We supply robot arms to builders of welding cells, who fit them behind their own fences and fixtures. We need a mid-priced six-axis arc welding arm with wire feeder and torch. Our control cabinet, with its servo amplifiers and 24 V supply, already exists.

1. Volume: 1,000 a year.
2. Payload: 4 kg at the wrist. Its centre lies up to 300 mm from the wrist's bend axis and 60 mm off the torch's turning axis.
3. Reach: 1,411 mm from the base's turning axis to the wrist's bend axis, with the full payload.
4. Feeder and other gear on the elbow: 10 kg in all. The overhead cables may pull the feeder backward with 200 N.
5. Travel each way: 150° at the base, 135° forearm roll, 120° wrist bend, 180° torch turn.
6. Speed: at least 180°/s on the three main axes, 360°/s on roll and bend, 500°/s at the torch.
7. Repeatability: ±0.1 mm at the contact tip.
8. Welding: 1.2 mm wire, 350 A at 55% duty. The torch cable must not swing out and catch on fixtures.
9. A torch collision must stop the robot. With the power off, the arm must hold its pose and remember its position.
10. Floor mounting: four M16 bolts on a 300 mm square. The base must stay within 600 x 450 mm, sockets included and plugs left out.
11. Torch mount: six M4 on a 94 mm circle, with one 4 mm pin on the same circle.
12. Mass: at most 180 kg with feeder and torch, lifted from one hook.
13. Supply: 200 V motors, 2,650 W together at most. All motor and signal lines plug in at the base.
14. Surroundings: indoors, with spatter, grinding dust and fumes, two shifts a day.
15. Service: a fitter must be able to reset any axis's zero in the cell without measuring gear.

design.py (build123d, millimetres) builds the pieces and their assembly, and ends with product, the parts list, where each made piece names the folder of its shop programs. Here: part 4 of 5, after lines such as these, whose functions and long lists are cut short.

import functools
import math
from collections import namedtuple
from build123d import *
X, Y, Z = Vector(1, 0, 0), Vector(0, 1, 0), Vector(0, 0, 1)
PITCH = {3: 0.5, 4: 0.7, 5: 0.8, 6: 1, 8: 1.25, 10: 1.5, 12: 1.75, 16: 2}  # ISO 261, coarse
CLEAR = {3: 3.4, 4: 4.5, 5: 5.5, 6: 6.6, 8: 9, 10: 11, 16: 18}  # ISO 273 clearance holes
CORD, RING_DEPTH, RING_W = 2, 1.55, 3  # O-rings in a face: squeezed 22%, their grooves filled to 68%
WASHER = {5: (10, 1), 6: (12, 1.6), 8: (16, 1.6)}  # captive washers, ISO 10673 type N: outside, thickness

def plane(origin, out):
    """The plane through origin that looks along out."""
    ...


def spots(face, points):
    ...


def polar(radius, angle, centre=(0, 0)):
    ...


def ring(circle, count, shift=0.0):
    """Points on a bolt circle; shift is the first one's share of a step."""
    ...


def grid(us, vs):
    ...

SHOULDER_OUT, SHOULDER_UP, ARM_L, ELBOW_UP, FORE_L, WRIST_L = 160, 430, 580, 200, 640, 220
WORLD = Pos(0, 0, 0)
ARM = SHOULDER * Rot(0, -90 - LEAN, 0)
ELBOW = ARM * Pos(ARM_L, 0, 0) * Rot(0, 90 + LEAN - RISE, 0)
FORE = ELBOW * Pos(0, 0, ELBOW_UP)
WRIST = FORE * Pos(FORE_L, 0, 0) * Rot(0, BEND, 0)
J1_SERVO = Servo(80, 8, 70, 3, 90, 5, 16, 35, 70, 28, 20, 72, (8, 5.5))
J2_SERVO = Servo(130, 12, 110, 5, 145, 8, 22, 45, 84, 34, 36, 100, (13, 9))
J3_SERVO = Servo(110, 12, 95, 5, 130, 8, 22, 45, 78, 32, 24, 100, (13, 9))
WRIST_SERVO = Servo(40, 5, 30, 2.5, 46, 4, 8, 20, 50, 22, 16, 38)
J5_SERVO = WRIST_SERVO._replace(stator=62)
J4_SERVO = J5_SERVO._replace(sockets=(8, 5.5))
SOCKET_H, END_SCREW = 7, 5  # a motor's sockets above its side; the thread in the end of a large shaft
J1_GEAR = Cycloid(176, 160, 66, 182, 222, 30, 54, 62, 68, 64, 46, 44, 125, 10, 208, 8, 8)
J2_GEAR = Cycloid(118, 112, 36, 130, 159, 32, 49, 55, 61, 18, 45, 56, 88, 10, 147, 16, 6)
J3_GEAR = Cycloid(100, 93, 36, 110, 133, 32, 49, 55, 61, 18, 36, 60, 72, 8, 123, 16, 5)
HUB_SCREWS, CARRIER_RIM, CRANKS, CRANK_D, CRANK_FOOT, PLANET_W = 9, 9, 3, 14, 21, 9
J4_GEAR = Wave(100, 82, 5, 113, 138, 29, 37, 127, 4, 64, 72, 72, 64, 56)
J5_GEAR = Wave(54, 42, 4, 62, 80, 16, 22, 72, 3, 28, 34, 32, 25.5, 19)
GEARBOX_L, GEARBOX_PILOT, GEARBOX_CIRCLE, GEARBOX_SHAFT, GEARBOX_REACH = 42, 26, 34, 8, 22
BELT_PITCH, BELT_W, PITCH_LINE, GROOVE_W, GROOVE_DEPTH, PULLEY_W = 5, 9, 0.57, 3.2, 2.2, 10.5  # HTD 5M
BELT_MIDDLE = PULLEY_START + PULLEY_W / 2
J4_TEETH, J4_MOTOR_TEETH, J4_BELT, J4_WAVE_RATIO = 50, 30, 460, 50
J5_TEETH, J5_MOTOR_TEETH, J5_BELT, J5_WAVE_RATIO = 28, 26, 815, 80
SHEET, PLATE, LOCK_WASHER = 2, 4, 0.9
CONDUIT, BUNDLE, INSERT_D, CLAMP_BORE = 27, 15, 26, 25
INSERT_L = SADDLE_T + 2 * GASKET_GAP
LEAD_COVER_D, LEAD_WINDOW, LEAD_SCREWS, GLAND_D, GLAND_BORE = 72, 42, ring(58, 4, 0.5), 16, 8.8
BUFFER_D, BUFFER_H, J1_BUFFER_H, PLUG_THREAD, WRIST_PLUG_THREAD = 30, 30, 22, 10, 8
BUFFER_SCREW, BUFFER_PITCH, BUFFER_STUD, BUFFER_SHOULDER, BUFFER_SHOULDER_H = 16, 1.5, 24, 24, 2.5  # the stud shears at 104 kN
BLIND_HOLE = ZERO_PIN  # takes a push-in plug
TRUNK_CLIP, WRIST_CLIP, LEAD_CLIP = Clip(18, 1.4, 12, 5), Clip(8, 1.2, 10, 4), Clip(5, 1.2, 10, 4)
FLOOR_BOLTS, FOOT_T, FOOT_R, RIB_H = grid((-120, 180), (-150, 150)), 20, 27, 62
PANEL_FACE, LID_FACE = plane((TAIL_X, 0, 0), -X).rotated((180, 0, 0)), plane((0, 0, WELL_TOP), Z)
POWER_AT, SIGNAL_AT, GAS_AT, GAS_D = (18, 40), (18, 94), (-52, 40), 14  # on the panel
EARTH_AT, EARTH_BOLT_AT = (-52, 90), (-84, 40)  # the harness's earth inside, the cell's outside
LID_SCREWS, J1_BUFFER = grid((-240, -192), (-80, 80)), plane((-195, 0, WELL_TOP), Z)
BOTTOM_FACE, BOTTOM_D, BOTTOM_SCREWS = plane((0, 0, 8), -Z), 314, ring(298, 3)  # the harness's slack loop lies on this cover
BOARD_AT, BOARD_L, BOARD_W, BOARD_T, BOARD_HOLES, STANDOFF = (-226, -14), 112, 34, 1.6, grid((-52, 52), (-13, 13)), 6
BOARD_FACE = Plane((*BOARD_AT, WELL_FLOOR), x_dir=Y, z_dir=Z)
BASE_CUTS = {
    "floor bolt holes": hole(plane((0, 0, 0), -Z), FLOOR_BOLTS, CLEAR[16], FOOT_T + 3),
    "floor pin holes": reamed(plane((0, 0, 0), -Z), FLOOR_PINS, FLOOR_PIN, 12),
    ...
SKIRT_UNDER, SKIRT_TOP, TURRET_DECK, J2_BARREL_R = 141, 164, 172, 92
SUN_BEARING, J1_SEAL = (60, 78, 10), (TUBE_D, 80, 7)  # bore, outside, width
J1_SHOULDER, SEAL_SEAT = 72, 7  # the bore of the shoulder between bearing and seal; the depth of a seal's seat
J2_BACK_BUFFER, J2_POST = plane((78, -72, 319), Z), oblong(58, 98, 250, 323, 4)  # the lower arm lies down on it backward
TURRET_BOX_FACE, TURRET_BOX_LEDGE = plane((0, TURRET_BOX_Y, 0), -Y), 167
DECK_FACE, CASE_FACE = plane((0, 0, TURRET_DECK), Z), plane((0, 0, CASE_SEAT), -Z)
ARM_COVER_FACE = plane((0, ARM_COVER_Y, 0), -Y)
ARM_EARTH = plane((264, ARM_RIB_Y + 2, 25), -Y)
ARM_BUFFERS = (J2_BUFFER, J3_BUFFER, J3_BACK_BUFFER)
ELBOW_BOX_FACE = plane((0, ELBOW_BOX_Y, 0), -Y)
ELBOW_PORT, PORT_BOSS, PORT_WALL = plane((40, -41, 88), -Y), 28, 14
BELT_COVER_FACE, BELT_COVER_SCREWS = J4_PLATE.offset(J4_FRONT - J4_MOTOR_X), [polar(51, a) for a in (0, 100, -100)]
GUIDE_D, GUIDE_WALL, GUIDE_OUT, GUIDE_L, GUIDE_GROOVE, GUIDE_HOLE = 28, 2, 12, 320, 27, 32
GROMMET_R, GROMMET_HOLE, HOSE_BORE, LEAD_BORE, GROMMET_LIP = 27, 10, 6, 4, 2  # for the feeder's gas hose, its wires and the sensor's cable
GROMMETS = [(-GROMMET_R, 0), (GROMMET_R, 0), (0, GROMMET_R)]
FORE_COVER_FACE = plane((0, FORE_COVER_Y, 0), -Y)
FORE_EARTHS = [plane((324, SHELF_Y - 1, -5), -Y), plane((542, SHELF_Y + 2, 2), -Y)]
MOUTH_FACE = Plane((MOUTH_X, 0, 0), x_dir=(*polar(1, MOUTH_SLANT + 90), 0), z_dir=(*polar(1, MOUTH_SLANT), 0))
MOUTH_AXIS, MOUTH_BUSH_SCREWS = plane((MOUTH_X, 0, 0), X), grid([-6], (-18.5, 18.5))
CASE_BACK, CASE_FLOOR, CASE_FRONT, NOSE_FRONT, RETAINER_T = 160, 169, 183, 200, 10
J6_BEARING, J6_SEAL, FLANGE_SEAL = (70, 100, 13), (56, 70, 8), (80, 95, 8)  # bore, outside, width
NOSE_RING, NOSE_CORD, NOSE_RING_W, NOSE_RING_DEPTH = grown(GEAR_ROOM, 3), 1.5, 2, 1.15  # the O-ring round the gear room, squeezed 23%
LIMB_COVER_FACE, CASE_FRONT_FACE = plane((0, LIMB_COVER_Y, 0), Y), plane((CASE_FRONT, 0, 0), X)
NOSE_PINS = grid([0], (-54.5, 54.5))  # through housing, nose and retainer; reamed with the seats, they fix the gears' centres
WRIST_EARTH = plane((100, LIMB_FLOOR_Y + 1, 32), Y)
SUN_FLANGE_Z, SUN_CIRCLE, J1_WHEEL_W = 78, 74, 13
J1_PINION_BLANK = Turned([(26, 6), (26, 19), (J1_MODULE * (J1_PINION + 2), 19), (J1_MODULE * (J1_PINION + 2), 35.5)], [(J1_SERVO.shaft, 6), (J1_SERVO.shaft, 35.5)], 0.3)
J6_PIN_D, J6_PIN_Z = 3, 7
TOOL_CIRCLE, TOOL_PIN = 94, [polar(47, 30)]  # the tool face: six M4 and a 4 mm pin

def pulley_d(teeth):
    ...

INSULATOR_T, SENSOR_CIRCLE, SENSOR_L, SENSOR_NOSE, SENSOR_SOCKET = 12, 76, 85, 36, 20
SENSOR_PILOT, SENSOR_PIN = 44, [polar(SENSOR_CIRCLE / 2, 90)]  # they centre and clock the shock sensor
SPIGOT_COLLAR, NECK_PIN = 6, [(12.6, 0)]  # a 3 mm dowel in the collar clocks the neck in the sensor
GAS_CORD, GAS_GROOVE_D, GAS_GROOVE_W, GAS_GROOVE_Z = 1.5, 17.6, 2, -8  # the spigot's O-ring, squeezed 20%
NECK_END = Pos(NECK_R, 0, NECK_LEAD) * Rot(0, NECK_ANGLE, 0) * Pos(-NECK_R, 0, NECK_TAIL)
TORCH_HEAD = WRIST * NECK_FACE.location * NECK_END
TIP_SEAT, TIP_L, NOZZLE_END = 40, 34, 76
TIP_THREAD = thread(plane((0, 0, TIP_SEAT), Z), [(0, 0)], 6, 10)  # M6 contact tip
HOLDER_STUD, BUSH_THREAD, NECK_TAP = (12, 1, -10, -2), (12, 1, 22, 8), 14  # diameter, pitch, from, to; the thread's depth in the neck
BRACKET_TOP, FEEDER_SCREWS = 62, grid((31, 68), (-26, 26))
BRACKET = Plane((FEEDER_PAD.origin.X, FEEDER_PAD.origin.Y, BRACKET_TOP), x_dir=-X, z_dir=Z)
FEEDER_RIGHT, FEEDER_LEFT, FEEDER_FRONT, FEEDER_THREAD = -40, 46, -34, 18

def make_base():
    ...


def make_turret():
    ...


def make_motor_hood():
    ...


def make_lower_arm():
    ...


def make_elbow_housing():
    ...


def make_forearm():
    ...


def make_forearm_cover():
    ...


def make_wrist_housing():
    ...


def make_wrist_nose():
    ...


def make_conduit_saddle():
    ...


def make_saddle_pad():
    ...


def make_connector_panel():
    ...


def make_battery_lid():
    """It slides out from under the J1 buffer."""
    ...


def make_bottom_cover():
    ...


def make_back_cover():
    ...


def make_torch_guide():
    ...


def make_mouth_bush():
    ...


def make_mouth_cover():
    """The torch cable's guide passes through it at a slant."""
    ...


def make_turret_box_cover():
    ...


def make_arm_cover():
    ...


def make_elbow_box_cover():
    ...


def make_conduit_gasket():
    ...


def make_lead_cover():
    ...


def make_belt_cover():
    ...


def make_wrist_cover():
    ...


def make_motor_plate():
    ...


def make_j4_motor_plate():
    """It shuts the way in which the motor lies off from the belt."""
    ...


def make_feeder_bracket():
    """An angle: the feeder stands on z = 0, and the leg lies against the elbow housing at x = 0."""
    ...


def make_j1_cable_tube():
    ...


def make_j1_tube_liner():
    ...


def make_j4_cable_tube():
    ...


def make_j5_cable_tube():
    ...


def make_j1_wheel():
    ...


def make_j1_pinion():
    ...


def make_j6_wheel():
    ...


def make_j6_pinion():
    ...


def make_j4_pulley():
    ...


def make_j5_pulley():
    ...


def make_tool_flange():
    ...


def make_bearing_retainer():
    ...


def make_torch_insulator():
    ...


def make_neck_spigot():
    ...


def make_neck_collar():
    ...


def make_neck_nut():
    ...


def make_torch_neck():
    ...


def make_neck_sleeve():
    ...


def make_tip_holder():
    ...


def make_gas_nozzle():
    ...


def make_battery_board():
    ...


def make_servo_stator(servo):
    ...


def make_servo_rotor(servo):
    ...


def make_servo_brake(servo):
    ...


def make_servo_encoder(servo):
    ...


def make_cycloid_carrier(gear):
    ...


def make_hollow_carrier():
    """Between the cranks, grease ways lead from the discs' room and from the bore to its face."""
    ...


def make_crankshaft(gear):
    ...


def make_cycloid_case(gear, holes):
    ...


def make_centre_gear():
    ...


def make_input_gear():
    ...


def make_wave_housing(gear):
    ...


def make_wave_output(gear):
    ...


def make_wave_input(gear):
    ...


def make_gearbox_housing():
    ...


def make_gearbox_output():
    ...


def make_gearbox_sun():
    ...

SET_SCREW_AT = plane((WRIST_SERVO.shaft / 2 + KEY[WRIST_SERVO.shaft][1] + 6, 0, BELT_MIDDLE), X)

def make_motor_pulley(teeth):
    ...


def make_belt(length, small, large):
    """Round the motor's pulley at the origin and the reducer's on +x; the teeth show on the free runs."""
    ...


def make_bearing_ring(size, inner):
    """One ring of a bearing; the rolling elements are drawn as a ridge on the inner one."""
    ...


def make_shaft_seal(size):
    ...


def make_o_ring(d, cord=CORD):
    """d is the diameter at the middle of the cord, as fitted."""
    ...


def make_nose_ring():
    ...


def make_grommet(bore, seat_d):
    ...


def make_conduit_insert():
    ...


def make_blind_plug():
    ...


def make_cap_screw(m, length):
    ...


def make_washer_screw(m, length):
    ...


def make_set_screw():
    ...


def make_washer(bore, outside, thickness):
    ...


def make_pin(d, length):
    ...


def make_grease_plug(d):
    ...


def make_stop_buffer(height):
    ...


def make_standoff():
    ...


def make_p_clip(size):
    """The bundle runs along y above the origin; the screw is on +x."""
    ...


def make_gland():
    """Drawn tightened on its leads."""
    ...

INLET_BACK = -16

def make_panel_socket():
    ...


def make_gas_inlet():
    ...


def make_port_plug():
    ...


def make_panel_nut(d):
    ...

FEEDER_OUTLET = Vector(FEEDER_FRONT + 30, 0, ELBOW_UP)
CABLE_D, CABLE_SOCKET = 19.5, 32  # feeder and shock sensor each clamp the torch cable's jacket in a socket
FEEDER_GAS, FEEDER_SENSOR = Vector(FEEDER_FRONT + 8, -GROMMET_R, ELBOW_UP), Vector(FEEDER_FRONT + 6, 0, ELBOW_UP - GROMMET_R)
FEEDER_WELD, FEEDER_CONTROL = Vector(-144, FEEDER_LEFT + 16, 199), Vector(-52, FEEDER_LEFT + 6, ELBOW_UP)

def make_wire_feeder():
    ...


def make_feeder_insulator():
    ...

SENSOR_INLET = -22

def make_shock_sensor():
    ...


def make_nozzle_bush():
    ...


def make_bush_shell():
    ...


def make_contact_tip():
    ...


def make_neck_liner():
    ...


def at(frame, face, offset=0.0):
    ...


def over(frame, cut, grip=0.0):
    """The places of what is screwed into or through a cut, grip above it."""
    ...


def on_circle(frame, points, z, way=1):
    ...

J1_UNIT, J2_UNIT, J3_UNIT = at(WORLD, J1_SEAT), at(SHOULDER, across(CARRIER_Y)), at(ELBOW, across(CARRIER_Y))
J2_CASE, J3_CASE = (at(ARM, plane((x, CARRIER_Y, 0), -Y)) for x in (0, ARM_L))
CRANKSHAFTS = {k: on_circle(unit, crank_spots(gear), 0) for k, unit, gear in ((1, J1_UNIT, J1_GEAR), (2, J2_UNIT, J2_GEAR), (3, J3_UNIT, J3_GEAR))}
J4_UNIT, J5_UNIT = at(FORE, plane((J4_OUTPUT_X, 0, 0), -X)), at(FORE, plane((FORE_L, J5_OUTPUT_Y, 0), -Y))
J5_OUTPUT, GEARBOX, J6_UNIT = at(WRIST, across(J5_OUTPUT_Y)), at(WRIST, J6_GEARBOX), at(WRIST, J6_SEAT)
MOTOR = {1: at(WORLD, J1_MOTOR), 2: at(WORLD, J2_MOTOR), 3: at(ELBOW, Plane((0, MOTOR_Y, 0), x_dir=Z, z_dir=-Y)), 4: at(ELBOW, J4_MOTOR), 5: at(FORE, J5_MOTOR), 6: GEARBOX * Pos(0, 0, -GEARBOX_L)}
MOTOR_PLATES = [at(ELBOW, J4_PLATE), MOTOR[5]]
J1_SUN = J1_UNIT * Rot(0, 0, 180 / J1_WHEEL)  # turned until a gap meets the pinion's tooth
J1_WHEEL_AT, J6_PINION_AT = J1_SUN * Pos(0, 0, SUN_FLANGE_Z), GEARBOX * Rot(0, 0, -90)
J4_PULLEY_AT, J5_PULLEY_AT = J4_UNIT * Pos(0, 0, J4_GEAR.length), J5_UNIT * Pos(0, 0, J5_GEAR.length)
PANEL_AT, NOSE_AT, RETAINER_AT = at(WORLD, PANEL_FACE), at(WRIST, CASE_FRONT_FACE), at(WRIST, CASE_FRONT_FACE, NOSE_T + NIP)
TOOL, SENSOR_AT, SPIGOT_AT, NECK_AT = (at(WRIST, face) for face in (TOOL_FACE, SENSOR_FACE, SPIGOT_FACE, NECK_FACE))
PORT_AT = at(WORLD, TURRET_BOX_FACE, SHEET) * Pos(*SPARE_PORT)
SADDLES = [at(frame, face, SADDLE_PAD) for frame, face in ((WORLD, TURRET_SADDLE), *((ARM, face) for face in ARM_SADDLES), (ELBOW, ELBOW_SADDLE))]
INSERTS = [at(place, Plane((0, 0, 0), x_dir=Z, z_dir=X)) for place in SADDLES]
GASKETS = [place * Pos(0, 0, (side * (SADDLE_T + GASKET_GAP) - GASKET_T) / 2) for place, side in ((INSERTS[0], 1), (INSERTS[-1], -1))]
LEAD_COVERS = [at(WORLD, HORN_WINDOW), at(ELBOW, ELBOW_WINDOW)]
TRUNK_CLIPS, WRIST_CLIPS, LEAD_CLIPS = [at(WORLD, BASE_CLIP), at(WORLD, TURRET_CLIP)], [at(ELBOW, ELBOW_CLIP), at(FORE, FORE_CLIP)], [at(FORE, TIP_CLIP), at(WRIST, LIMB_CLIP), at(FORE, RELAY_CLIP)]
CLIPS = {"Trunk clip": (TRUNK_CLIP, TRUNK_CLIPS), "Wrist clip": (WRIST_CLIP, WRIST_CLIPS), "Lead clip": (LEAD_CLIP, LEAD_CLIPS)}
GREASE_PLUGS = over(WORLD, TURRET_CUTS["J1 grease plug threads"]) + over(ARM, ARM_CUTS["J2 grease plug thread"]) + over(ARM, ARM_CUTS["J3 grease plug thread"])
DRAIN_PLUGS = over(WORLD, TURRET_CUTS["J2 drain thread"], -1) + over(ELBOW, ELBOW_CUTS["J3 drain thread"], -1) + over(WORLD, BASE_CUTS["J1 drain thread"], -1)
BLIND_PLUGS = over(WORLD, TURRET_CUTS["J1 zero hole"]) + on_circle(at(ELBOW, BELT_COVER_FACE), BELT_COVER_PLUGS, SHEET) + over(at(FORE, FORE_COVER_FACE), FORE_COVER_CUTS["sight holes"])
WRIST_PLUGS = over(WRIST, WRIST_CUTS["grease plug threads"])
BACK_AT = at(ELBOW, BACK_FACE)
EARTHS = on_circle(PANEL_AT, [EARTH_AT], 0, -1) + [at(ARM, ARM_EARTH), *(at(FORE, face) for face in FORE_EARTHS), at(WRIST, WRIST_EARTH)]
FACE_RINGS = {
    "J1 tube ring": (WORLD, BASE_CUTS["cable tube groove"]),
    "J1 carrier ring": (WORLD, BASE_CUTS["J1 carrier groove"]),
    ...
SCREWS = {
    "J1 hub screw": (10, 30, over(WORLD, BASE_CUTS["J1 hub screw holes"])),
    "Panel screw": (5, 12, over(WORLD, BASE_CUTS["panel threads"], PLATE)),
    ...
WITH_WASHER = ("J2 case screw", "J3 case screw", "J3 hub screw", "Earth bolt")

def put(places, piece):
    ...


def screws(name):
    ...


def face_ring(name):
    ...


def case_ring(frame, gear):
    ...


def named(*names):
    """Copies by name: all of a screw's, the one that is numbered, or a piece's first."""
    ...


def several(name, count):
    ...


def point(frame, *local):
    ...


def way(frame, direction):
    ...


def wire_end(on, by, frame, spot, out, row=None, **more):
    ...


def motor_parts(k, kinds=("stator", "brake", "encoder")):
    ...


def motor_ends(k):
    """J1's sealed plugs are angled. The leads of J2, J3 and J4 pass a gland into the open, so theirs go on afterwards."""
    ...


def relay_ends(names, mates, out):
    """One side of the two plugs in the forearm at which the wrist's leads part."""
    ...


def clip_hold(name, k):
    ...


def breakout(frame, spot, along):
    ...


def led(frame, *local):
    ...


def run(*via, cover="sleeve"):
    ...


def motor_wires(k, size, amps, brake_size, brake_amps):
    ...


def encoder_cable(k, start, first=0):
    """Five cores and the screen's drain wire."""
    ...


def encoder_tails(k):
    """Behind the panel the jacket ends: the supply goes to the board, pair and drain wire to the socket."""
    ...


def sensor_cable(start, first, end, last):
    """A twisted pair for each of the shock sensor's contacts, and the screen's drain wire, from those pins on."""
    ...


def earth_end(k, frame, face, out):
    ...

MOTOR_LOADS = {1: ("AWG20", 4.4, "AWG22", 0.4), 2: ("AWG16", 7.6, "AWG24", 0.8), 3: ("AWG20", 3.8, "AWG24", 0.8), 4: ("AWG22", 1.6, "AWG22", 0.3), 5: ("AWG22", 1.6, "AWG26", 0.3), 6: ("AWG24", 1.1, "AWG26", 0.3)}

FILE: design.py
FEEDER_LINES = [("FEED+", "AWG20 PTFE brown", 3.3), ("FEED-", "AWG20 PTFE blue", 3.3), ("VALVE+", "AWG22 PTFE brown", 0.3), ("VALVE-", "AWG22 PTFE blue", 0.3)]
BOND = "AWG16 PTFE green-yellow"
SLEEVE = f"sleeve {INSERT_D}"  # the two conduits are soft, spatter-proof cloth; their ends are drawn over the inserts and clamped with them
CUFF = INSERT_L / 2 + 1
# Under the base's deck the trunk lies in a loose spiral, which winds and unwinds with J1, before it rises through the liner.
J1_LOOP = [[*(round(v) for v in polar(radius, angle)), 21] for radius, angle in ((122, 280), (122, 325), (122, 10), (120, 55), (114, 100), (96, 140))] + [[-52, 12, 24], [0, 0, 75], [0, 4, 170], [0, -26, 216]]
ARM_HARNESS = {
    "name": "Arm",
    "after": "Lead clip-1",
    "ends": {
        "power": wire_end("Power socket-1", "heavy-duty 42", PANEL_AT, (*POWER_AT, PLATE + INLET_BACK), -Z, X, drawn="Power socket-1", amps=10),
        "signal": wire_end("Signal socket-1", "heavy-duty 42", PANEL_AT, (*SIGNAL_AT, PLATE + INLET_BACK), -Z, X, drawn="Signal socket-1", amps=10, keyed="coding pins"),
        "gas": wire_end("Gas inlet-1", "fitting", PANEL_AT, (*GAS_AT, PLATE + INLET_BACK), -Z),
        "earth": earth_end(1, PANEL_AT, plane((*EARTH_AT, 0), -Z), -Y),
        "supply": {"board": "Battery board-1", "ref": "J1"},
        "encoders": {"board": "Battery board-1", "ref": "J2"},
        "jackets": {"by": "strip", **breakout(WORLD, (-196, 10, 78), (0.5, -0.4, -0.8))},
        "arm_earth": earth_end(2, ARM, ARM_EARTH, -X),
        "fore_earth": earth_end(3, FORE, FORE_EARTHS[0], X),
        **{name: end for k in range(1, 6) for name, end in motor_ends(k).items()},
        **relay_ends(("power6", "encoder6"), ("Wrist.relay_power6", "Wrist.relay_encoder6"), -X),
        "feeder": wire_end("Wire feeder-1", "M12 power 4", ELBOW, FEEDER_CONTROL, Y, X, fitted_in_place=True),
        "sensor": wire_end("Wire feeder-1", "M8 5", ELBOW, FEEDER_SENSOR, X, Y, fitted_in_place=True),
        "feeder_gas": wire_end("Wire feeder-1", "fitting", ELBOW, FEEDER_GAS, X),
    },
    "holds": {
        "tail": breakout(WORLD, (-146, -30, 38), (1, -0.8, 0)),
        "base": clip_hold("Trunk clip", 1),
        "turret": clip_hold("Trunk clip", 2),
        "box": breakout(WORLD, (50, -118, 226), (1, -0.25, 0.4)),
        **{f"saddle{k}": {"by": f"Conduit insert-{k}", "at": point(place), "along": way(place, X)} for k, place in enumerate(SADDLES, 1)},
        **{f"cuff{k}": breakout(place, ((-1) ** (k + 1) * CUFF, 0, 0), X) for k, place in enumerate(SADDLES, 1)},
        **{name: {"by": f"Gland-{k}", "at": point(place, 0, 0, SHEET + 19), "along": way(place, Z)} for k, (name, place) in enumerate(zip(("horn", "barrel"), LEAD_COVERS), 1)},
        "fork2": breakout(WORLD, (20, 150, 370), (-0.5, 0, 1)),
        "fork3": breakout(ELBOW, (62, 166, 198), (-0.7, 0.3, -0.7)),
        "elbow": clip_hold("Wrist clip", 1),
        "root": clip_hold("Wrist clip", 2),
    },
    "runs": [
        run("power", 110, "tail"), run("signal", 125, "tail"), ["gas", 140, "tail"], ["earth", 165, "tail"], ["jackets", 85, "tail"],
        run("supply", 135, [-218, 44, 154], [-214, 58, 126], "jackets"), run("encoders", 150, [-232, 44, 156], [-226, 58, 126], "jackets"),
        run("tail", 79, "base", 950, *J1_LOOP, "turret", cover="braid"),
        run("turret", 150, [-2, -94, 226], [-14, -104, 240], [-16, -82, 252], [-16, -60, 256], "power1"),
        run("turret", 195, [0, -96, 226], [-22, -114, 236], [-40, -92, 248], [-26, -60, 268], "encoder1"),
        ["turret", 77, "box", 60, "saddle1"],
        run("box", 245, [88, -90, 222], [110, -20, 236], "horn", 196, [100, 136, 280], "fork2"), run("fork2", 75, "power2"), run("fork2", 85, "encoder2"),
        *([f"saddle{k}", CUFF, f"cuff{k}"] for k in range(1, 5)),
        run("cuff1", 318, [135, -122, 335], [155, -132, 382], [145, -143, 436], [115, -157, 481], "cuff2", cover=SLEEVE),
        run("saddle2", 229, "saddle3"),
        run("cuff3", 354, *led(ARM, (500, -151, 10), (566, -134, -10), (620, -121, -56)), "cuff4", cover=SLEEVE),
        ["saddle4", 250, *led(ELBOW, (122, -92, 168), (90, -36, 192), (50, -GROMMET_R, 200), (24, -GROMMET_R, 200)), "feeder_gas"],
        ["saddle4", 235, *led(ELBOW, (120, -90, 160), (96, -24, 168), (54, 0, ELBOW_UP - GROMMET_R), (28, 0, ELBOW_UP - GROMMET_R)), "sensor"],
        run("saddle4", 395, *led(ELBOW, (118, -90, 154), (92, -10, 162), (72, 24, 192), (50, GROMMET_R, 200), (24, GROMMET_R, 200), (-10, 80, 200), (-30, 124, 200)), "feeder"),
        run("saddle4", 280, *led(ELBOW, (116, -84, 154), (92, -36, 158), (74, 0, 152), (80, 52, 190)), "barrel", 64, "fork3"),
        run("fork3", 125, "power3"), run("fork3", 130, "encoder3"), run("fork3", 60, "power4"), run("fork3", 80, "encoder4"),
        run("saddle4", 165, *led(ELBOW, (134, -112, 190), (134, -100, 240)), "elbow"),
        run("elbow", 400, *led(ELBOW, (76, -92, 236), (92, -46, 218), (132, -19.5, 204), (224, -19.5, 196), (262, -60, 176), (296, -108, 172)), "root", cover="braid"),
        run("root", 245, *led(FORE, (352, -113, -22), (370, -98, -10), (350, -82, 2), (290, -76, 6), (248, -54, 24)), "power5", cover="braid"),
        run("root", 255, *led(FORE, (352, -113, -24), (372, -96, -14), (350, -74, -2), (290, -62, 4), (248, -38, 26)), "encoder5", cover="braid"),
        run("root", 135, *led(FORE, (390, -102, -10)), "power6", cover="braid"),
        run("root", 145, *led(FORE, (390, -102, 2)), "encoder6", cover="braid"),
        ["saddle2", 115, *led(ARM, (200, -158, 20)), "arm_earth"], ["root", 58, *led(FORE, (353, -112, -16)), "fore_earth"],
    ],
    "wires": [
        *(wire for k, load in MOTOR_LOADS.items() for wire in motor_wires(k, *load)),
        ["PE", "power.37", "earth.1", "AWG14 green-yellow"],
        ["PE", "power.38", "arm_earth.1", BOND],
        ["PE", "power.39", "fore_earth.1", BOND],
        *(wire for k in MOTOR for wire in encoder_tails(k)),
        ["5V_IN", "signal.1", "supply.1", "AWG22 PTFE orange", 0.6],
        ["GND", "signal.2", "supply.2", "AWG22 PTFE grey", 0.6],
        ["BAT_SENSE", "signal.3", "supply.3", "AWG24 PTFE violet", 0.01],
        *([net, f"signal.{21 + pin}", f"feeder.{pin}", wire, amps] for pin, (net, wire, amps) in enumerate(FEEDER_LINES, 1)),
    ],
    "cables": [*(encoder_cable(k, "jackets", 6 * (k - 1)) for k in MOTOR), sensor_cable("signal", 26, "sensor", 1), {"kind": "PU hose 6x4", "d": 6, "from": "gas", "to": "feeder_gas"}],
}
J6_LEAD = encoder_cable(6, "relay_encoder6")  # through J5, where room is scarce, only its pair is jacketed and screened
# Behind the tube the sleeved leads lie in one loose turn round the axis, which winds and unwinds with J5.
J5_LOOP = [(3, -60, 0), (8, -46, -14), (-2, -40, -32), (-24, -42, -30), (-35, -50, -6), (-28, -60, 20), (-6, -68, 29)]
WRIST_HARNESS = {
    "name": "Wrist",
    "after": "Lead clip-1",
    "ends": {
        **relay_ends(("relay_power6", "relay_encoder6"), ("Arm.power6", "Arm.encoder6"), X),
        **motor_ends(6),
        "tip_earth": earth_end(4, FORE, FORE_EARTHS[1], X),
        "wrist_earth": earth_end(5, WRIST, WRIST_EARTH, -X),
    },
    "holds": {"relay": clip_hold("Lead clip", 3), "tip": clip_hold("Lead clip", 1), "wrist": clip_hold("Lead clip", 2)},
    "runs": [
        ["relay_power6", 45, "relay"], ["relay_encoder6", 43, "relay"], ["relay", 100, *led(FORE, (520, -113, 22)), "tip"],
        ["tip_earth", 46, "tip"], ["wrist", 65, "wrist_earth"],
        run("tip", 305, *led(FORE, (622, -139, 2), (640, -122, 0), (640, -76, 0)), *led(WRIST, *J5_LOOP), "wrist", cover="braid"),
        ["wrist", 50, *led(WRIST, (54, -64, 42)), "power6"],
        ["wrist", 48, *led(WRIST, (46, -64, 42)), "encoder6"],
    ],
    "wires": [
        *([net, f"relay_{end}", end, wire, amps] for net, _, end, wire, amps in motor_wires(6, *MOTOR_LOADS[6])),
        *([net, f"relay_encoder6.{pin}", f"encoder6.{pin}", f"AWG26 PTFE {colour}", amps] for net, pin, _, colour, amps in J6_LEAD["cores"][:3]),
        ["PE", "tip_earth.1", "wrist_earth.1", BOND],
    ],
    "cables": [{**J6_LEAD, "kind": "2x0.14 screened twisted robot cable with drain wire", "d": 2.4, "cores": J6_LEAD["cores"][3:]}],
}
# The torch cable is pushed through its guide, and its ends are clamped by screws in the feeder's outlet and the sensor's inlet.
def torch_end(on, frame, face):
    pins = {str(k): point(frame, spot) for k, spot in enumerate(spots(face, ring(10, 3) + [polar(7, 180 + 12 * k) for k in range(-2, 3)]), 1)}
    return wire_end(on, "screw", frame, face.origin, face.z_dir, pins=pins)


TORCH_HARNESS = {
    "name": "Torch cable",
    "after": "Insulator screw-1",
    "ends": {"feeder": torch_end("Wire feeder-1", ELBOW, plane(FEEDER_OUTLET, X).offset(-CABLE_SOCKET)), "torch": torch_end("Shock sensor-1", SENSOR_AT, plane((0, 0, SENSOR_INLET + CABLE_SOCKET), -Z))},
    "holds": {
        "outlet": {"by": "Wire feeder-1", **breakout(ELBOW, FEEDER_OUTLET - X * 5, X)},
        "inlet": {"by": "Shock sensor-1", "after": "Shock sensor-1", **breakout(SENSOR_AT, (0, 0, SENSOR_INLET + 5), Z)},
    },
    "runs": [run("feeder", CABLE_SOCKET - 7, "outlet", 868, *led(FORE, (130, 0, 0), (340, 0, 0), (520, 0, 10)), *led(WRIST, (25, 0, -8), (150, 0, 0)), "inlet", CABLE_SOCKET - 7, "torch")],
    "wires": [["WELD+", f"feeder.{pin}", f"torch.{pin}", "16 mm2 silicone black", 87] for pin in (1, 2, 3)],
    "cables": [sensor_cable("feeder", 4, "torch", 4), {"kind": "PU hose 6x4", "d": 6, "from": "feeder", "to": "torch"}, {"kind": "PTFE hose 4x2, the wire's liner", "d": 4, "from": "feeder", "to": "torch"}],
}


if __name__ == "__main__":
    assembly = Compound(children=[
        WORLD * make_base(),  # Base-1
        WORLD * make_turret(),  # Turret-1
        ARM * make_lower_arm(),  # Lower arm-1
        ELBOW * make_elbow_housing(),  # Elbow housing-1
        FORE * make_forearm(),  # Forearm-1
        WRIST * make_wrist_housing(),  # Wrist housing-1
        NOSE_AT * make_wrist_nose(),  # Wrist nose-1
        at(WORLD, DECK_FACE) * make_motor_hood(),  # Motor hood-1
        at(FORE, FORE_COVER_FACE) * make_forearm_cover(),  # Forearm cover-1
        PANEL_AT * make_connector_panel(),  # Connector panel-1
        at(WORLD, LID_FACE) * make_battery_lid(),  # Battery lid-1
        at(WORLD, TURRET_BOX_FACE) * make_turret_box_cover(),  # Turret box cover-1
        at(ARM, ARM_COVER_FACE) * make_arm_cover(),  # Arm cover-1
        at(ELBOW, ELBOW_BOX_FACE) * make_elbow_box_cover(),  # Elbow box cover-1
        *put(LEAD_COVERS, make_lead_cover()),  # Lead cover
        at(ELBOW, BELT_COVER_FACE) * make_belt_cover(),  # Belt cover-1
        at(WRIST, LIMB_COVER_FACE) * make_wrist_cover(),  # Wrist cover-1
        *put(SADDLES, make_conduit_saddle()),  # Conduit saddle
        *put(SADDLES, make_saddle_pad()),  # Saddle pad
        *put(INSERTS, make_conduit_insert()),  # Conduit insert
        *put(GASKETS, make_conduit_gasket()),  # Conduit gasket
        MOTOR_PLATES[0] * make_j4_motor_plate(),  # J4 motor plate-1
        MOTOR_PLATES[1] * make_motor_plate(),  # Motor plate-1
        at(WORLD, BOTTOM_FACE) * make_bottom_cover(),  # Bottom cover-1
        BACK_AT * make_back_cover(),  # Back cover-1
        BACK_AT * make_torch_guide(),  # Torch guide-1
        at(FORE, MOUTH_FACE) * make_mouth_cover(),  # Mouth cover-1
        at(FORE, MOUTH_AXIS) * make_mouth_bush(),  # Mouth bush-1
        at(WORLD, BOARD_FACE, STANDOFF) * make_battery_board(),  # Battery board-1
        J1_UNIT * make_j1_cable_tube(),  # J1 cable tube-1
        J1_UNIT * make_j1_tube_liner(),  # J1 tube liner-1
        J1_WHEEL_AT * make_j1_wheel(),  # J1 wheel-1
        MOTOR[1] * make_j1_pinion(),  # J1 pinion-1
        J4_UNIT * make_j4_cable_tube(),  # J4 cable tube-1

        J4_PULLEY_AT * make_j4_pulley(),  # J4 pulley-1
        J5_OUTPUT * make_j5_cable_tube(),  # J5 cable tube-1
        J5_PULLEY_AT * make_j5_pulley(),  # J5 pulley-1
        J6_PINION_AT * make_j6_pinion(),  # J6 pinion-1
        J6_UNIT * make_j6_wheel(),  # J6 wheel-1
        J6_UNIT * make_tool_flange(),  # Tool flange-1
        RETAINER_AT * make_bearing_retainer(),  # Bearing retainer-1
        at(ELBOW, BRACKET) * make_feeder_bracket(),  # Feeder bracket-1
        at(ELBOW, BRACKET) * make_feeder_insulator(),  # Feeder insulator-1
        TOOL * make_torch_insulator(),  # Torch insulator-1
        SPIGOT_AT * make_neck_spigot(),  # Neck spigot-1
        SPIGOT_AT * make_neck_collar(),  # Neck collar-1
        SPIGOT_AT * make_neck_nut(),  # Neck nut-1
        NECK_AT * make_torch_neck(),  # Torch neck-1
        TORCH_HEAD * make_tip_holder(),  # Tip holder-1
        TORCH_HEAD * make_nozzle_bush(),  # Nozzle bush-1
        TORCH_HEAD * make_bush_shell(),  # Nozzle bush shell-1
        TORCH_HEAD * make_gas_nozzle(),  # Gas nozzle-1
        TORCH_HEAD * Pos(0, 0, TIP_SEAT) * make_contact_tip(),  # Contact tip-1
        NECK_AT * make_neck_liner(),  # Neck liner-1
        NECK_AT * make_neck_sleeve(),  # Neck sleeve-1
        SENSOR_AT * make_shock_sensor(),  # Shock sensor-1
        ELBOW * make_wire_feeder(),  # Wire feeder-1
        MOTOR[1] * make_servo_stator(J1_SERVO),  # J1 stator-1
        MOTOR[1] * make_servo_rotor(J1_SERVO),  # J1 rotor-1
        MOTOR[1] * make_servo_brake(J1_SERVO),  # J1 brake-1
        MOTOR[1] * make_servo_encoder(J1_SERVO),  # J1 encoder-1
        MOTOR[2] * make_servo_stator(J2_SERVO),  # J2 stator-1
        MOTOR[2] * make_servo_rotor(J2_SERVO),  # J2 rotor-1
        MOTOR[2] * make_servo_brake(J2_SERVO),  # J2 brake-1
        MOTOR[2] * make_servo_encoder(J2_SERVO),  # J2 encoder-1
        MOTOR[3] * make_servo_stator(J3_SERVO),  # J3 stator-1
        MOTOR[3] * make_servo_rotor(J3_SERVO),  # J3 rotor-1
        MOTOR[3] * make_servo_brake(J3_SERVO),  # J3 brake-1
        MOTOR[3] * make_servo_encoder(J3_SERVO),  # J3 encoder-1
        MOTOR[4] * make_servo_stator(J4_SERVO),  # J4 stator-1
        MOTOR[4] * make_servo_rotor(J4_SERVO),  # J4 rotor-1
        MOTOR[4] * make_servo_brake(J4_SERVO),  # J4 brake-1
        MOTOR[4] * make_servo_encoder(J4_SERVO),  # J4 encoder-1
        MOTOR[5] * make_servo_stator(J5_SERVO),  # J5 stator-1
        MOTOR[5] * make_servo_rotor(J5_SERVO),  # J5 rotor-1
        MOTOR[5] * make_servo_brake(J5_SERVO),  # J5 brake-1
        MOTOR[5] * make_servo_encoder(J5_SERVO),  # J5 encoder-1
        MOTOR[6] * make_servo_stator(WRIST_SERVO),  # Wrist stator-1
        MOTOR[6] * make_servo_rotor(WRIST_SERVO),  # Wrist rotor-1
        MOTOR[6] * make_servo_brake(WRIST_SERVO),  # Wrist brake-1
        MOTOR[6] * make_servo_encoder(WRIST_SERVO),  # Wrist encoder-1
        J1_UNIT * make_hollow_carrier(),  # J1 reducer carrier-1
        J1_UNIT * make_cycloid_case(J1_GEAR, CLEAR[J1_GEAR.case_screw]),  # J1 reducer case-1
        J1_SUN * make_centre_gear(),  # J1 centre gear-1
        J2_UNIT * make_cycloid_carrier(J2_GEAR),  # J2 reducer carrier-1
        J2_CASE * make_cycloid_case(J2_GEAR, J2_GEAR.case_screw),  # J2 reducer case-1
        MOTOR[2] * make_input_gear(),  # J2 input gear-1
        J3_UNIT * make_cycloid_carrier(J3_GEAR),  # J3 reducer carrier-1
        J3_CASE * make_cycloid_case(J3_GEAR, J3_GEAR.case_screw),  # J3 reducer case-1
        MOTOR[3] * make_input_gear(),  # J3 input gear-1
        *put(CRANKSHAFTS[1], make_crankshaft(J1_GEAR)),  # J1 crankshaft
        *put(CRANKSHAFTS[2], make_crankshaft(J2_GEAR)),  # J2 crankshaft
        *put(CRANKSHAFTS[3], make_crankshaft(J3_GEAR)),  # J3 crankshaft
        case_ring(J1_UNIT, J1_GEAR),  # J1 O-ring-1
        case_ring(J2_CASE, J2_GEAR),  # J2 O-ring-1
        case_ring(J3_CASE, J3_GEAR),  # J3 O-ring-1
        face_ring("J1 tube ring"),  # J1 tube ring-1
        face_ring("J1 carrier ring"),  # J1 carrier ring-1
        face_ring("J1 motor ring"),  # J1 motor ring-1
        face_ring("J2 carrier ring"),  # J2 carrier ring-1
        face_ring("J2 motor ring"),  # J2 motor ring-1
        face_ring("J3 carrier ring"),  # J3 carrier ring-1
        face_ring("J3 motor ring"),  # J3 motor ring-1
        SPIGOT_AT * Pos(0, 0, GAS_GROOVE_Z + GAS_GROOVE_W / 2) * make_o_ring(GAS_GROOVE_D + GAS_CORD, GAS_CORD),  # Gas ring-1
        J4_UNIT * make_wave_housing(J4_GEAR),  # J4 reducer housing-1
        J4_UNIT * make_wave_output(J4_GEAR),  # J4 reducer output-1
        J4_UNIT * make_wave_input(J4_GEAR),  # J4 wave generator-1
        J5_UNIT * make_wave_housing(J5_GEAR),  # J5 reducer housing-1
        J5_OUTPUT * make_wave_output(J5_GEAR),  # J5 reducer output-1
        J5_UNIT * make_wave_input(J5_GEAR),  # J5 wave generator-1
        GEARBOX * make_gearbox_housing(),  # J6 gearbox housing-1
        J6_PINION_AT * make_gearbox_output(),  # J6 gearbox output-1
        MOTOR[6] * make_gearbox_sun(),  # J6 gearbox sun-1
        MOTOR[4] * make_motor_pulley(J4_MOTOR_TEETH),  # J4 motor pulley-1
        MOTOR[5] * make_motor_pulley(J5_MOTOR_TEETH),  # J5 motor pulley-1
        *put([at(MOTOR[k], SET_SCREW_AT) for k in (4, 5)], make_set_screw()),  # Pulley set screw
        MOTOR_PLATES[0] * Pos(0, 0, BELT_MIDDLE) * Rot(0, 0, 180) * make_belt(J4_BELT, J4_MOTOR_TEETH, J4_TEETH),  # J4 belt-1
        MOTOR_PLATES[1] * Pos(0, 0, BELT_MIDDLE) * Rot(0, 0, 180) * make_belt(J5_BELT, J5_MOTOR_TEETH, J5_TEETH),  # J5 belt-1
        J1_WHEEL_AT * Pos(0, 0, J1_WHEEL_W) * make_bearing_ring(SUN_BEARING, True),  # Centre bearing inner ring-1
        J1_WHEEL_AT * Pos(0, 0, J1_WHEEL_W) * make_bearing_ring(SUN_BEARING, False),  # Centre bearing outer ring-1
        J6_UNIT * make_bearing_ring(J6_BEARING, True),  # J6 bearing inner ring-1
        J6_UNIT * make_bearing_ring(J6_BEARING, False),  # J6 bearing outer ring-1
        at(WORLD, plane((0, 0, TURRET_DECK), -Z)) * make_shaft_seal(J1_SEAL),  # J1 seal-1
        at(WRIST, plane((CASE_FLOOR - SEAL_SEAT, 0, 0), X)) * make_shaft_seal(J6_SEAL),  # J6 seal-1
        at(RETAINER_AT, plane((0, 0, RETAINER_T), -Z)) * make_shaft_seal(FLANGE_SEAL),  # Flange seal-1
        NOSE_AT * Pos(0, 0, NOSE_RING_DEPTH / 2) * make_nose_ring(),  # Nose ring-1
        BACK_AT * Pos(GROMMETS[0]) * make_grommet(HOSE_BORE, GROMMET_HOLE),  # Grommet-1
        *put(on_circle(BACK_AT, GROMMETS[1:], 0), make_grommet(LEAD_BORE, GROMMET_HOLE)),  # Lead grommet
        BACK_AT * make_grommet(GUIDE_GROOVE, GUIDE_HOLE),  # Guide grommet-1
        *put(BLIND_PLUGS, make_blind_plug()),  # Blind plug
        SENSOR_AT * Pos(*SENSOR_PIN[0], -6) * make_pin(4, 10),  # Sensor pin-1
        SPIGOT_AT * Pos(*NECK_PIN[0], -4.5) * make_pin(3, 10),  # Neck pin-1
        at(J6_PINION_AT, plane((-7, 0, J6_PIN_Z), X)) * make_pin(J6_PIN_D, 14),  # Pinion pin-1
        TOOL * Pos(*TOOL_PIN[0], -5) * make_pin(4, 10),  # Tool pin-1
        *put(on_circle(NOSE_AT, NOSE_PINS, -5), make_pin(3, 26)),  # Nose pin
        MOTOR[1] * Pos(0, 0, J1_PINION_BLANK.outside[-1][1]) * make_washer(5.3, 20, 1.5),  # Pinion washer-1
        *put(on_circle(WORLD, FLOOR_BOLTS, FOOT_T), make_washer(17, 30, 3)),  # Floor washer
        *put(on_circle(WORLD, FLOOR_BOLTS, FOOT_T + 3), make_cap_screw(16, FOOT_T + 3)),  # Floor bolt
        at(WORLD, J1_BUFFER) * make_stop_buffer(J1_BUFFER_H),  # Base buffer-1
        *put([*(at(ARM, face) for face in ARM_BUFFERS), at(WORLD, J2_BACK_BUFFER)], make_stop_buffer(BUFFER_H)),  # Arm buffer
        *put(GREASE_PLUGS, make_grease_plug(PLUG_THREAD)),  # Grease plug
        *put(DRAIN_PLUGS, make_grease_plug(PLUG_THREAD)),  # Drain plug
        *put(WRIST_PLUGS, make_grease_plug(WRIST_PLUG_THREAD)),  # Wrist plug
        *put(EARTHS, make_washer(4.1, 7.6, LOCK_WASHER)),  # Earth washer
        *put(over(WORLD, BASE_CUTS["standoff threads"]), make_standoff()),  # Standoff
        *put(TRUNK_CLIPS, make_p_clip(TRUNK_CLIP)),  # Trunk clip
        *put(WRIST_CLIPS, make_p_clip(WRIST_CLIP)),  # Wrist clip
        *put(LEAD_CLIPS, make_p_clip(LEAD_CLIP)),  # Lead clip
        *put([place * Pos(0, 0, SHEET) for place in LEAD_COVERS], make_gland()),  # Gland
        *put([place * Pos(0, 0, -5) for place in LEAD_COVERS], make_panel_nut(GLAND_D)),  # Gland nut
        PANEL_AT * Pos(*POWER_AT, PLATE) * make_panel_socket(),  # Power socket-1
        PANEL_AT * Pos(*SIGNAL_AT, PLATE) * make_panel_socket(),  # Signal socket-1
        PANEL_AT * Pos(*GAS_AT, PLATE) * make_gas_inlet(),  # Gas inlet-1
        *put([PORT_AT, at(ELBOW, ELBOW_PORT)], make_port_plug()),  # Port plug
        *put([PANEL_AT * Pos(*GAS_AT, -5), PORT_AT * Pos(0, 0, -SHEET - 5)], make_panel_nut(GAS_D)),  # Port nut
        *screws("J1 hub screw"),  # J1 hub screw
        *screws("Panel screw"),  # Panel screw
        *screws("Socket screw"),  # Socket screw
        *screws("Earth screw"),  # Earth screw
        *screws("Earth bolt"),  # Earth bolt
        *screws("Bottom cover screw"),  # Bottom cover screw
        *screws("Back cover screw"),  # Back cover screw
        *screws("Mouth cover screw"),  # Mouth cover screw
        *screws("Mouth bush screw"),  # Mouth bush screw
        *screws("Lid screw"),  # Lid screw
        *screws("Board screw"),  # Board screw
        *screws("Trunk clip screw"),  # Trunk clip screw
        *screws("Wrist clip screw"),  # Wrist clip screw
        *screws("Lead clip screw"),  # Lead clip screw
        *screws("J1 case screw"),  # J1 case screw
        *screws("J1 wheel screw"),  # J1 wheel screw
        *screws("J1 pinion screw"),  # J1 pinion screw
        *screws("J1 motor screw"),  # J1 motor screw
        *screws("Hood screw"),  # Hood screw
        *screws("Turret box screw"),  # Turret box screw
        *screws("Saddle screw"),  # Saddle screw
        *screws("Clamp screw"),  # Clamp screw
        *screws("Pad screw"),  # Pad screw
        *screws("Horn cover screw"),  # Horn cover screw
        *screws("J2 hub screw"),  # J2 hub screw
        *screws("J2 case screw"),  # J2 case screw
        *screws("J2 motor screw"),  # J2 motor screw
        *screws("Input gear screw"),  # Input gear screw
        *screws("Arm cover screw"),  # Arm cover screw
        *screws("J3 hub screw"),  # J3 hub screw
        *screws("J3 case screw"),  # J3 case screw
        *screws("J3 motor screw"),  # J3 motor screw
        *screws("Elbow box screw"),  # Elbow box screw
        *screws("Elbow cover screw"),  # Elbow cover screw
        *screws("J4 reducer screw"),  # J4 reducer screw
        *screws("J4 pulley screw"),  # J4 pulley screw
        *screws("J4 motor screw"),  # J4 motor screw
        *screws("J4 plate screw"),  # J4 plate screw
        *screws("Belt cover screw"),  # Belt cover screw
        *screws("Bracket screw"),  # Bracket screw
        *screws("Feeder screw"),  # Feeder screw
        *screws("J4 output screw"),  # J4 output screw
        *screws("J5 reducer screw"),  # J5 reducer screw
        *screws("J5 pulley screw"),  # J5 pulley screw
        *screws("J5 motor screw"),  # J5 motor screw
        *screws("J5 plate screw"),  # J5 plate screw
        *screws("Forearm cover screw"),  # Forearm cover screw
        *screws("J5 output screw"),  # J5 output screw
        *screws("J6 motor screw"),  # J6 motor screw
        *screws("Gearbox screw"),  # Gearbox screw
        *screws("Nose screw"),  # Nose screw
        *screws("Long retainer screw"),  # Long retainer screw
        *screws("Short retainer screw"),  # Short retainer screw
        *screws("Wrist cover screw"),  # Wrist cover screw
        *screws("Flange screw"),  # Flange screw
        *screws("Insulator screw"),  # Insulator screw
        *screws("Sensor screw"),  # Sensor screw
    ])

    PAINT = "#cfe0b0 paint"

    def made(material, finish, **more):
        return {"material": material, "finish": finish, **more}

    def bought(name, material, finish, grams, **more):
        return {"bought": name, "material": material, "finish": finish, "grams": grams, **more}

    def tapped(points, m, start, end, pitch=None, male=False):
        return [{"male": male, "d": m, "pitch": pitch or PITCH[m], "from": [*p, start], "to": [*p, end]} for p in points]

    def stud(m, start, end, pitch=None):
        return tapped([(0, 0)], m, start, end, pitch, True)

    def nut(m, start, end, pitch=None):
        return tapped([(0, 0)], m, start, end, pitch)

    def cap_screw(name):
        m, length, _ = SCREWS[name]
        if name not in WITH_WASHER:
            return {"bought": f"ISO4762 M{m}x{length}", "finish": "blackened steel"}
        grams = round(make_washer_screw(m, length).volume * 7.85e-3, 1)
        return bought(f"socket cap screw M{m} x {length}, class 12.9, with a captive plain washer of 300 HV", "alloy steel", "blackened steel", grams, threads=stud(m, 0, WASHER[m][1] - length))

    def servo_pieces(prefix, servo, rating, grams):
        name = f"AC servo motor 200 V {rating}, {servo.square} mm flange, with shaft seal, 24 V spring brake and absolute encoder"
        end = {"threads": nut(END_SCREW, servo.reach, servo.reach - 14)} if servo.shaft > 10 else {}
        return {
            f"{prefix} stator": bought(name, "aluminium", "black paint", round(0.55 * grams)),
            f"{prefix} rotor": bought(name, "steel", "bright steel", round(0.22 * grams), **end),
            f"{prefix} brake": bought(name, "steel", "black paint", round(0.19 * grams)),
            f"{prefix} encoder": bought(name, "PBT", "black plastic", round(0.04 * grams)),
        }

    def cycloid_pieces(prefix, gear, name, grams, drive, **drive_more):
        case = {} if gear is J1_GEAR else {"threads": tapped(ring(gear.case_circle, gear.case_count, 0.5), gear.case_screw, gear.flange_to, gear.flange_from)}
        return {
            f"{prefix} reducer carrier": bought(name, "alloy steel", "bright steel", round(0.56 * grams), threads=tapped(ring(gear.hub_circle, HUB_SCREWS), gear.hub_screw, 0, 18)),
            f"{prefix} crankshaft": bought(name, "alloy steel", "grey steel", round(0.07 * gear.planet**2)),
            f"{prefix} O-ring": bought(f"O-ring {gear.body - 2 * CORD} x {CORD}, NBR 70", "rubber NBR", "black rubber", round(gear.body / 80, 1)),
            f"{prefix} reducer case": bought(name, "alloy steel", PAINT, round(0.35 * grams), **case),
            f"{prefix} {drive}": bought(name, "alloy steel", "grey steel", round(0.04 * grams), **drive_more),
        }

    def wave_pieces(prefix, gear, name, grams):
        return {
            f"{prefix} reducer housing": bought(name, "alloy steel", "grey steel", round(0.5 * grams)),
            f"{prefix} reducer output": bought(name, "bearing steel", "bright steel", round(0.3 * grams), threads=tapped(ring(gear.out_circle, 8), gear.out_screw, 0, 2 * gear.out_screw)),
            f"{prefix} wave generator": bought(name, "alloy steel", "bright steel", round(0.2 * grams), threads=tapped(ring(gear.in_circle, 6), 3, gear.length, gear.length - 5)),
        }

    def motor_pulley(teeth, grams):
        screw = {"male": False, "d": 4, "pitch": PITCH[4], "from": [5.5, 0, BELT_MIDDLE], "to": [pulley_d(teeth) / 2 - GROOVE_DEPTH, 0, BELT_MIDDLE]}
        return bought(f"timing pulley HTD 5M, {teeth} teeth, 9 mm belt, no hub, bore 8 and keyway to order", "aluminium 6061", "aluminium", grams, threads=[screw])

    made_pieces = {
        **{name: made("cast iron", PAINT) for name in ("Base", "Turret")},
        **{name: made("aluminium A356", PAINT) for name in ("Lower arm", "Elbow housing", "Forearm", "Wrist housing", "Motor hood", "Forearm cover")},
        **{name: made("steel DC01", PAINT) for name in ("Battery lid", "Turret box cover", "Arm cover", "Elbow box cover", "Lead cover", "Belt cover", "Bottom cover")},
        "Back cover": made("mild steel S235", PAINT),
        "Mouth bush": made("PA6", "#e6e6cf plastic"),
        "Conduit gasket": made("foam", "black rubber"),  # closed-cell CR sponge
        **{name: made("alloy steel 42CrMo4", "grey steel") for name in ("J1 wheel", "J1 pinion", "J6 wheel", "J6 pinion")},  # finish-hobbed, then nitrided
        **{name: made("aluminium 6061-T6", "aluminium") for name in ("J4 pulley", "J5 pulley", "J4 cable tube", "Conduit saddle", "Saddle pad")},
        **{name: made("steel C45", "blackened steel") for name in ("Tool flange", "Bearing retainer")},
        "Wrist nose": made("aluminium 6061-T6", PAINT),
        **{name: made("aluminium 5052-H32", PAINT) for name in ("Wrist cover", "Mouth cover")},
        "Connector panel": made("mild steel S235", "zinc steel"),
        **{name: made("mild steel S235", "zinc steel") for name in ("Motor plate", "J4 motor plate")},
        "Feeder bracket": made("mild steel S235", "black paint"),
        "J1 cable tube": made("steel C45", "bright steel"),
        "Battery board": made("FR4", "green plastic"),
        **{name: made("acetal (POM)", "black plastic") for name in ("Feeder insulator", "J1 tube liner", "J5 cable tube", "Torch guide")},
        **{name: made("phenolic laminate", "black plastic") for name in ("Torch insulator", "Neck collar")},
        "Neck spigot": made("brass C360", "brass"),
        "Neck nut": made("free-cutting steel 11SMnPb30", "blackened steel", threads=nut(SENSOR_NOSE, -10, 1.5, 1.5)),
        "Torch neck": made("copper", "nickel", threads=[{"male": False, "d": 12, "pitch": 1, "from": point(NECK_END), "to": point(NECK_END, 0, 0, -NECK_TAP)}]),
        "Tip holder": made("brass C360", "brass", threads=stud(12, -10, -2, 1) + stud(12, 22, 8, 1) + nut(6, TIP_SEAT, TIP_SEAT - TIP_THREAD.depth)),
        "Gas nozzle": made("copper", "nickel", threads=nut(18, 12, 24, 1)),
    }
    BUSH_NAME = "nozzle insulator for a 350 A torch, glass-bonded mica moulded in a brass shell, 400 C, M12x1 inside and M18x1 outside"
    GEARBOX_NAME = "planetary gearbox 40 mm, 10 to 1, 5 N m, backlash 3 arcmin, output shaft cross-drilled to order"
    CENTRE_BEARING_NAME, J6_BEARING_NAME = "slim deep groove ball bearing 61812, open, 60 x 78 x 10", "crossed roller bearing 70 x 100 x 13, split outer ring, 27.7 kN"
    feeder_threads = [{"male": False, "d": 6, "pitch": 1, "from": list(p), "to": list(p + Z * FEEDER_THREAD)} for p in spots(BRACKET.offset(PLATE), FEEDER_SCREWS)]
    pieces = {
        **{name: {"folder": name.lower().replace(" ", "_"), **entry} for name, entry in made_pieces.items()},
        **{name: cap_screw(name) for name in SCREWS},
        **servo_pieces("J1", J1_SERVO, "750 W, 2.39 N m, 4.4 A, 6000 rpm at most, IP67 with round sockets", 3000),
        **servo_pieces("J2", J2_SERVO, "1000 W, 4.77 N m, 7.6 A, 5000 rpm at most", 7200),
        **servo_pieces("J3", J3_SERVO, "500 W, 2.39 N m, 3.8 A, 5000 rpm at most", 4600),
        **servo_pieces("J4", J4_SERVO, "150 W, 0.48 N m, 1.6 A, 6000 rpm at most, IP67 with round sockets", 780),
        **servo_pieces("J5", J5_SERVO, "150 W, 0.48 N m, 1.6 A, 6500 rpm at most", 760),
        **servo_pieces("Wrist", WRIST_SERVO, "100 W, 0.32 N m, 1.1 A, 6500 rpm at most", 650),
        **cycloid_pieces("J1", J1_GEAR, "hollow cycloidal reducer, size 50, 32.6 to 1, 490 N m, with main bearings, seal and centre gear", 14600, "centre gear", threads=tapped(ring(SUN_CIRCLE + 4, 6), 5, SUN_FLANGE_Z, J1_GEAR.length + 0.2)),
        **cycloid_pieces("J2", J2_GEAR, "two-stage cycloidal reducer, size 42, 141 to 1, 412 N m, with main bearings, seal and input gear", 6500, "input gear"),
        **cycloid_pieces("J3", J3_GEAR, "two-stage cycloidal reducer, size 25, 121 to 1, 245 N m, with main bearings, seal and input gear", 4000, "input gear"),
        **wave_pieces("J4", J4_GEAR, f"strain wave reducer, large-bore unit 32, {J4_WAVE_RATIO} to 1, 43 N m, bore 56, with crossed roller bearing, flanged to order", 2600),
        **wave_pieces("J5", J5_GEAR, f"strain wave reducer, flat hollow unit 17, {J5_WAVE_RATIO} to 1, 22 N m, bore 19, with crossed roller bearing, 34 long to order", 680),
        "J6 gearbox housing": bought(GEARBOX_NAME, "steel", "grey steel", 250, threads=tapped(ring(GEARBOX_CIRCLE, 4, 0.5), 3, 0, -7) + tapped(ring(WRIST_SERVO.circle, 4, 0.5), 4, -GEARBOX_L, 10 - GEARBOX_L)),
        "J6 gearbox output": bought(GEARBOX_NAME, "steel", "bright steel", 70),
        "J6 gearbox sun": bought(GEARBOX_NAME, "steel", "bright steel", 25),
        "J4 motor pulley": motor_pulley(J4_MOTOR_TEETH, 56),
        "J5 motor pulley": motor_pulley(J5_MOTOR_TEETH, 42),
        "J4 belt": bought(f"timing belt round-tooth 5 mm, 9 wide, endless, {J4_BELT} long", "rubber", "black rubber", 16, flexible=True),
        "J5 belt": bought(f"timing belt round-tooth 5 mm, 9 wide, endless, {J5_BELT} long", "rubber", "black rubber", 27, flexible=True),
        "Centre bearing inner ring": bought(CENTRE_BEARING_NAME, "bearing steel", "ground steel", 50),
        "Centre bearing outer ring": bought(CENTRE_BEARING_NAME, "bearing steel", "ground steel", 55),
        "J6 bearing inner ring": bought(J6_BEARING_NAME, "bearing steel", "ground steel", 150),
        "J6 bearing outer ring": bought(J6_BEARING_NAME, "bearing steel", "ground steel", 200),
        "J1 seal": bought("rotary shaft seal 50 x 80 x 7, type A, nbr", "rubber", "black rubber", 42),
        "J6 seal": bought("rotary shaft seal 56 x 70 x 8, type A, nbr", "rubber", "black rubber", 22),
        "Flange seal": bought("rotary shaft seal 80 x 95 x 8, type AS with dust lip, fkm", "rubber FKM", "black rubber", 32),
        "Nose ring": bought(f"O-ring 109 x {NOSE_CORD}, NBR 70", "rubber NBR", "black rubber", 0.8),
        "Grommet": bought("push-in rubber grommet, bore 6, for a 10 mm hole in 4 mm plate", "rubber", "black rubber", 0.9),
        "Lead grommet": bought(f"push-in rubber grommet, bore {LEAD_BORE}, for a {GROMMET_HOLE} mm hole in 4 mm plate", "rubber", "black rubber", 0.8),
        "Guide grommet": bought(f"push-in rubber grommet, bore {GUIDE_GROOVE}, for a {GUIDE_HOLE} mm hole in 4 mm plate", "rubber", "black rubber", 3),
        "Conduit insert": bought(f"slit rubber insert for a cable clamp, {BUNDLE} x {INSERT_D} x {INSERT_L:g}, CR 60 Shore A", "rubber CR", "black rubber", 13),
        "Blind plug": bought(f"push-in blanking plug for a {BLIND_HOLE} mm hole, NBR", "rubber NBR", "black rubber", 0.15),
        "Pulley set screw": {"bought": "ISO4026 M4x6"},
        "Pinion pin": bought("slotted spring pin ISO 8752 3 x 14, heavy duty, 6.32 kN", "spring steel", "blackened steel", 0.5),
        **{name: {"bought": "ISO2338 4x10"} for name in ("Tool pin", "Sensor pin")},
        "Nose pin": {"bought": "ISO2338 3x26"},
        "Neck pin": {"bought": "ISO2338 3x10"},
        "Pinion washer": bought("large washer 5.3 x 20 x 1.5", "steel", "zinc steel", 3.4),
        # The floor bolts are drawn only down to the floor plate, which they enter by 22
        "Floor bolt": bought("floor anchor screw M16 x 45, socket head, class 12.9", "alloy steel", "blackened steel", 110, hosted=True, threads=stud(16, 0, -FOOT_T - 3)),
        "Floor washer": {"bought": "ISO7089 M16", "finish": "brass"},
        "Base buffer": bought("urethane stop buffer 30 x 22 on a steel core, stud M16x1.5 class 10.9", "steel", "#e8e290 plastic", 85, threads=stud(BUFFER_SCREW, 0, -BUFFER_STUD, BUFFER_PITCH)),
        "Arm buffer": bought("urethane stop buffer 30 x 30 on a steel core, stud M16x1.5 class 10.9", "steel", "#e8e290 plastic", 100, threads=stud(BUFFER_SCREW, 0, -BUFFER_STUD, BUFFER_PITCH)),
        **{name: bought("taper screw plug DIN906 M10x1, steel, hexagon socket 5", "mild steel S235", "blackened steel", 3.9, threads=stud(PLUG_THREAD, 0, -8, 1)) for name in ("Grease plug", "Drain plug")},
        **{name: bought(f"O-ring {cut.d - CORD} x {CORD}, NBR 70", "rubber NBR", "black rubber", round(cut.d / 80, 1)) for name, (_, cut) in FACE_RINGS.items()},
        "Wrist plug": bought("taper screw plug DIN906 M8x1, steel, hexagon socket 4", "mild steel S235", "blackened steel", 2.4, threads=stud(WRIST_PLUG_THREAD, 0, -8, 1)),
        "Gas ring": bought(f"O-ring 17 x {GAS_CORD}, FKM 75", "rubber FKM", "black rubber", 0.2),
        "Earth washer": bought("spring lock washer M4, DIN 127 B, 4.1 x 7.6 x 0.9", "spring steel", "zinc steel", 0.2),
        "Standoff": bought("hexagon standoff M3 x 6, male-female, brass", "brass", "brass", 1.4, threads=stud(3, 0, -6) + nut(3, STANDOFF, 1)),
        **{name: bought(f"nylon P-clip {size.d} mm, {size.width} wide, M{size.screw}, black", "PA6", "black plastic", round(0.2 + size.d / 12, 1)) for name, (size, _) in CLIPS.items()},
        "Gland": bought("nylon screw gland M16 x 1.5 for leads of 4.5 to 10 mm, spanner 19", "PA6", "black plastic", 7, threads=stud(GLAND_D, 0, -8, 1.5)),
        "Gland nut": bought("gland lock nut M16 x 1.5, nylon", "PA6", "black plastic", 1.3, threads=nut(GLAND_D, 5, 0, 1.5)),
        **{name: bought(f"heavy-duty panel socket, size 10B, 42 crimp contacts for 0.14 to 2.5 mm2, 250 V 10 A, coded {code}", "aluminium", "dark grey paint", 150) for name, code in (("Power socket", "A"), ("Signal socket", "B"))},
        "Gas inlet": bought("bulkhead push-in fitting for 6 mm tube, M14x1", "brass", "brass", 40, threads=stud(GAS_D, 0, INLET_BACK, 1)),
        "Port plug": bought("hexagon blanking plug M14x1 for the spare air port", "brass", "brass", 24, threads=stud(GAS_D, 0, -8, 1)),
        "Port nut": bought("panel nut M14x1", "brass", "brass", 8, threads=nut(GAS_D, 5, 0, 1)),
        "Wire feeder": bought("four-roll robot wire feeder 24 V 80 W, 22 m/min, with a 400 A welding socket, gas valve and an isolated M8 through socket for the shock sensor, in an insulating case", "PA6-GF30", "black plastic", 4000, threads=feeder_threads),
        "Shock sensor": bought("through-arm torch shock sensor, sprung seat, gives way at 8 N m, two isolated 24 V break contacts, 350 A through an insulated socket", "aluminium", "black paint", 750, threads=stud(SENSOR_NOSE, SENSOR_L, SENSOR_L - 12, 1.5)),
        "Contact tip": bought("contact tip M6 for 1.2 mm wire", "copper", "copper", 14, threads=stud(6, 0, -8)),
        "Nozzle bush": bought(BUSH_NAME, "ceramic", "#d9c9a3 plastic", 7, threads=nut(12, 9, 23, 1)),
        "Nozzle bush shell": bought(BUSH_NAME, "brass", "brass", 19, threads=stud(18, 22, 12, 1)),
        "Neck sleeve": bought("silicone-coated glass sleeving, bore 16, 1 mm wall, 250 C", "silicone", "white plastic", 10),
        "Neck liner": bought("coiled steel wire liner 4 x 1.8", "spring steel", "bright steel", 14, flexible=True),
    }

    def rotor(k):
        return motor_parts(k, ["rotor"])[0]

    def pair(name, k):
        return [f"{name}-{2 * k - 1}", f"{name}-{2 * k}"]

    def conduit_clamp(k):
        return [f"Conduit saddle-{k}", f"Saddle pad-{k}", f"Conduit insert-{k}", *pair("Saddle screw", k), *pair("Clamp screw", k), *pair("Pad screw", k)]

    cranks = grid((1, 2, 3), range(1, CRANKS + 1))
    bodies = {
        "base": named("Base"),
        "turret": named(
            "Turret", "J1 reducer case", "J1 O-ring-1", "Port plug", "Port nut-2", "J1 case screw", "J1 seal", "Centre bearing outer ring", *motor_parts(1), "J1 motor screw", *several("Grease plug", 2), "Motor hood", "Hood screw",
            "Turret box cover", "Turret box screw", *conduit_clamp(1), "Trunk clip-2", "Trunk clip screw-2", "Lead cover-1", "Gland-1", "Gland nut-1", "Horn cover screw",
            "J2 reducer carrier", "J2 hub screw", *motor_parts(2), "J2 motor screw", "J1 motor ring", "J2 carrier ring", "J2 motor ring", "Drain plug-1", "Arm buffer-4", "Conduit gasket-1", "Blind plug-1",
        ),
        "lower arm": named(
            "Lower arm", "J2 O-ring-1", "J3 O-ring-1", "J2 reducer case", "J2 case screw", "J3 reducer case", "J3 case screw", "Arm cover", "Arm cover screw",
            *conduit_clamp(2), *conduit_clamp(3), *several("Arm buffer", 3), "Grease plug-3", "Grease plug-4", "Earth washer-2", "Earth screw-2",
        ),
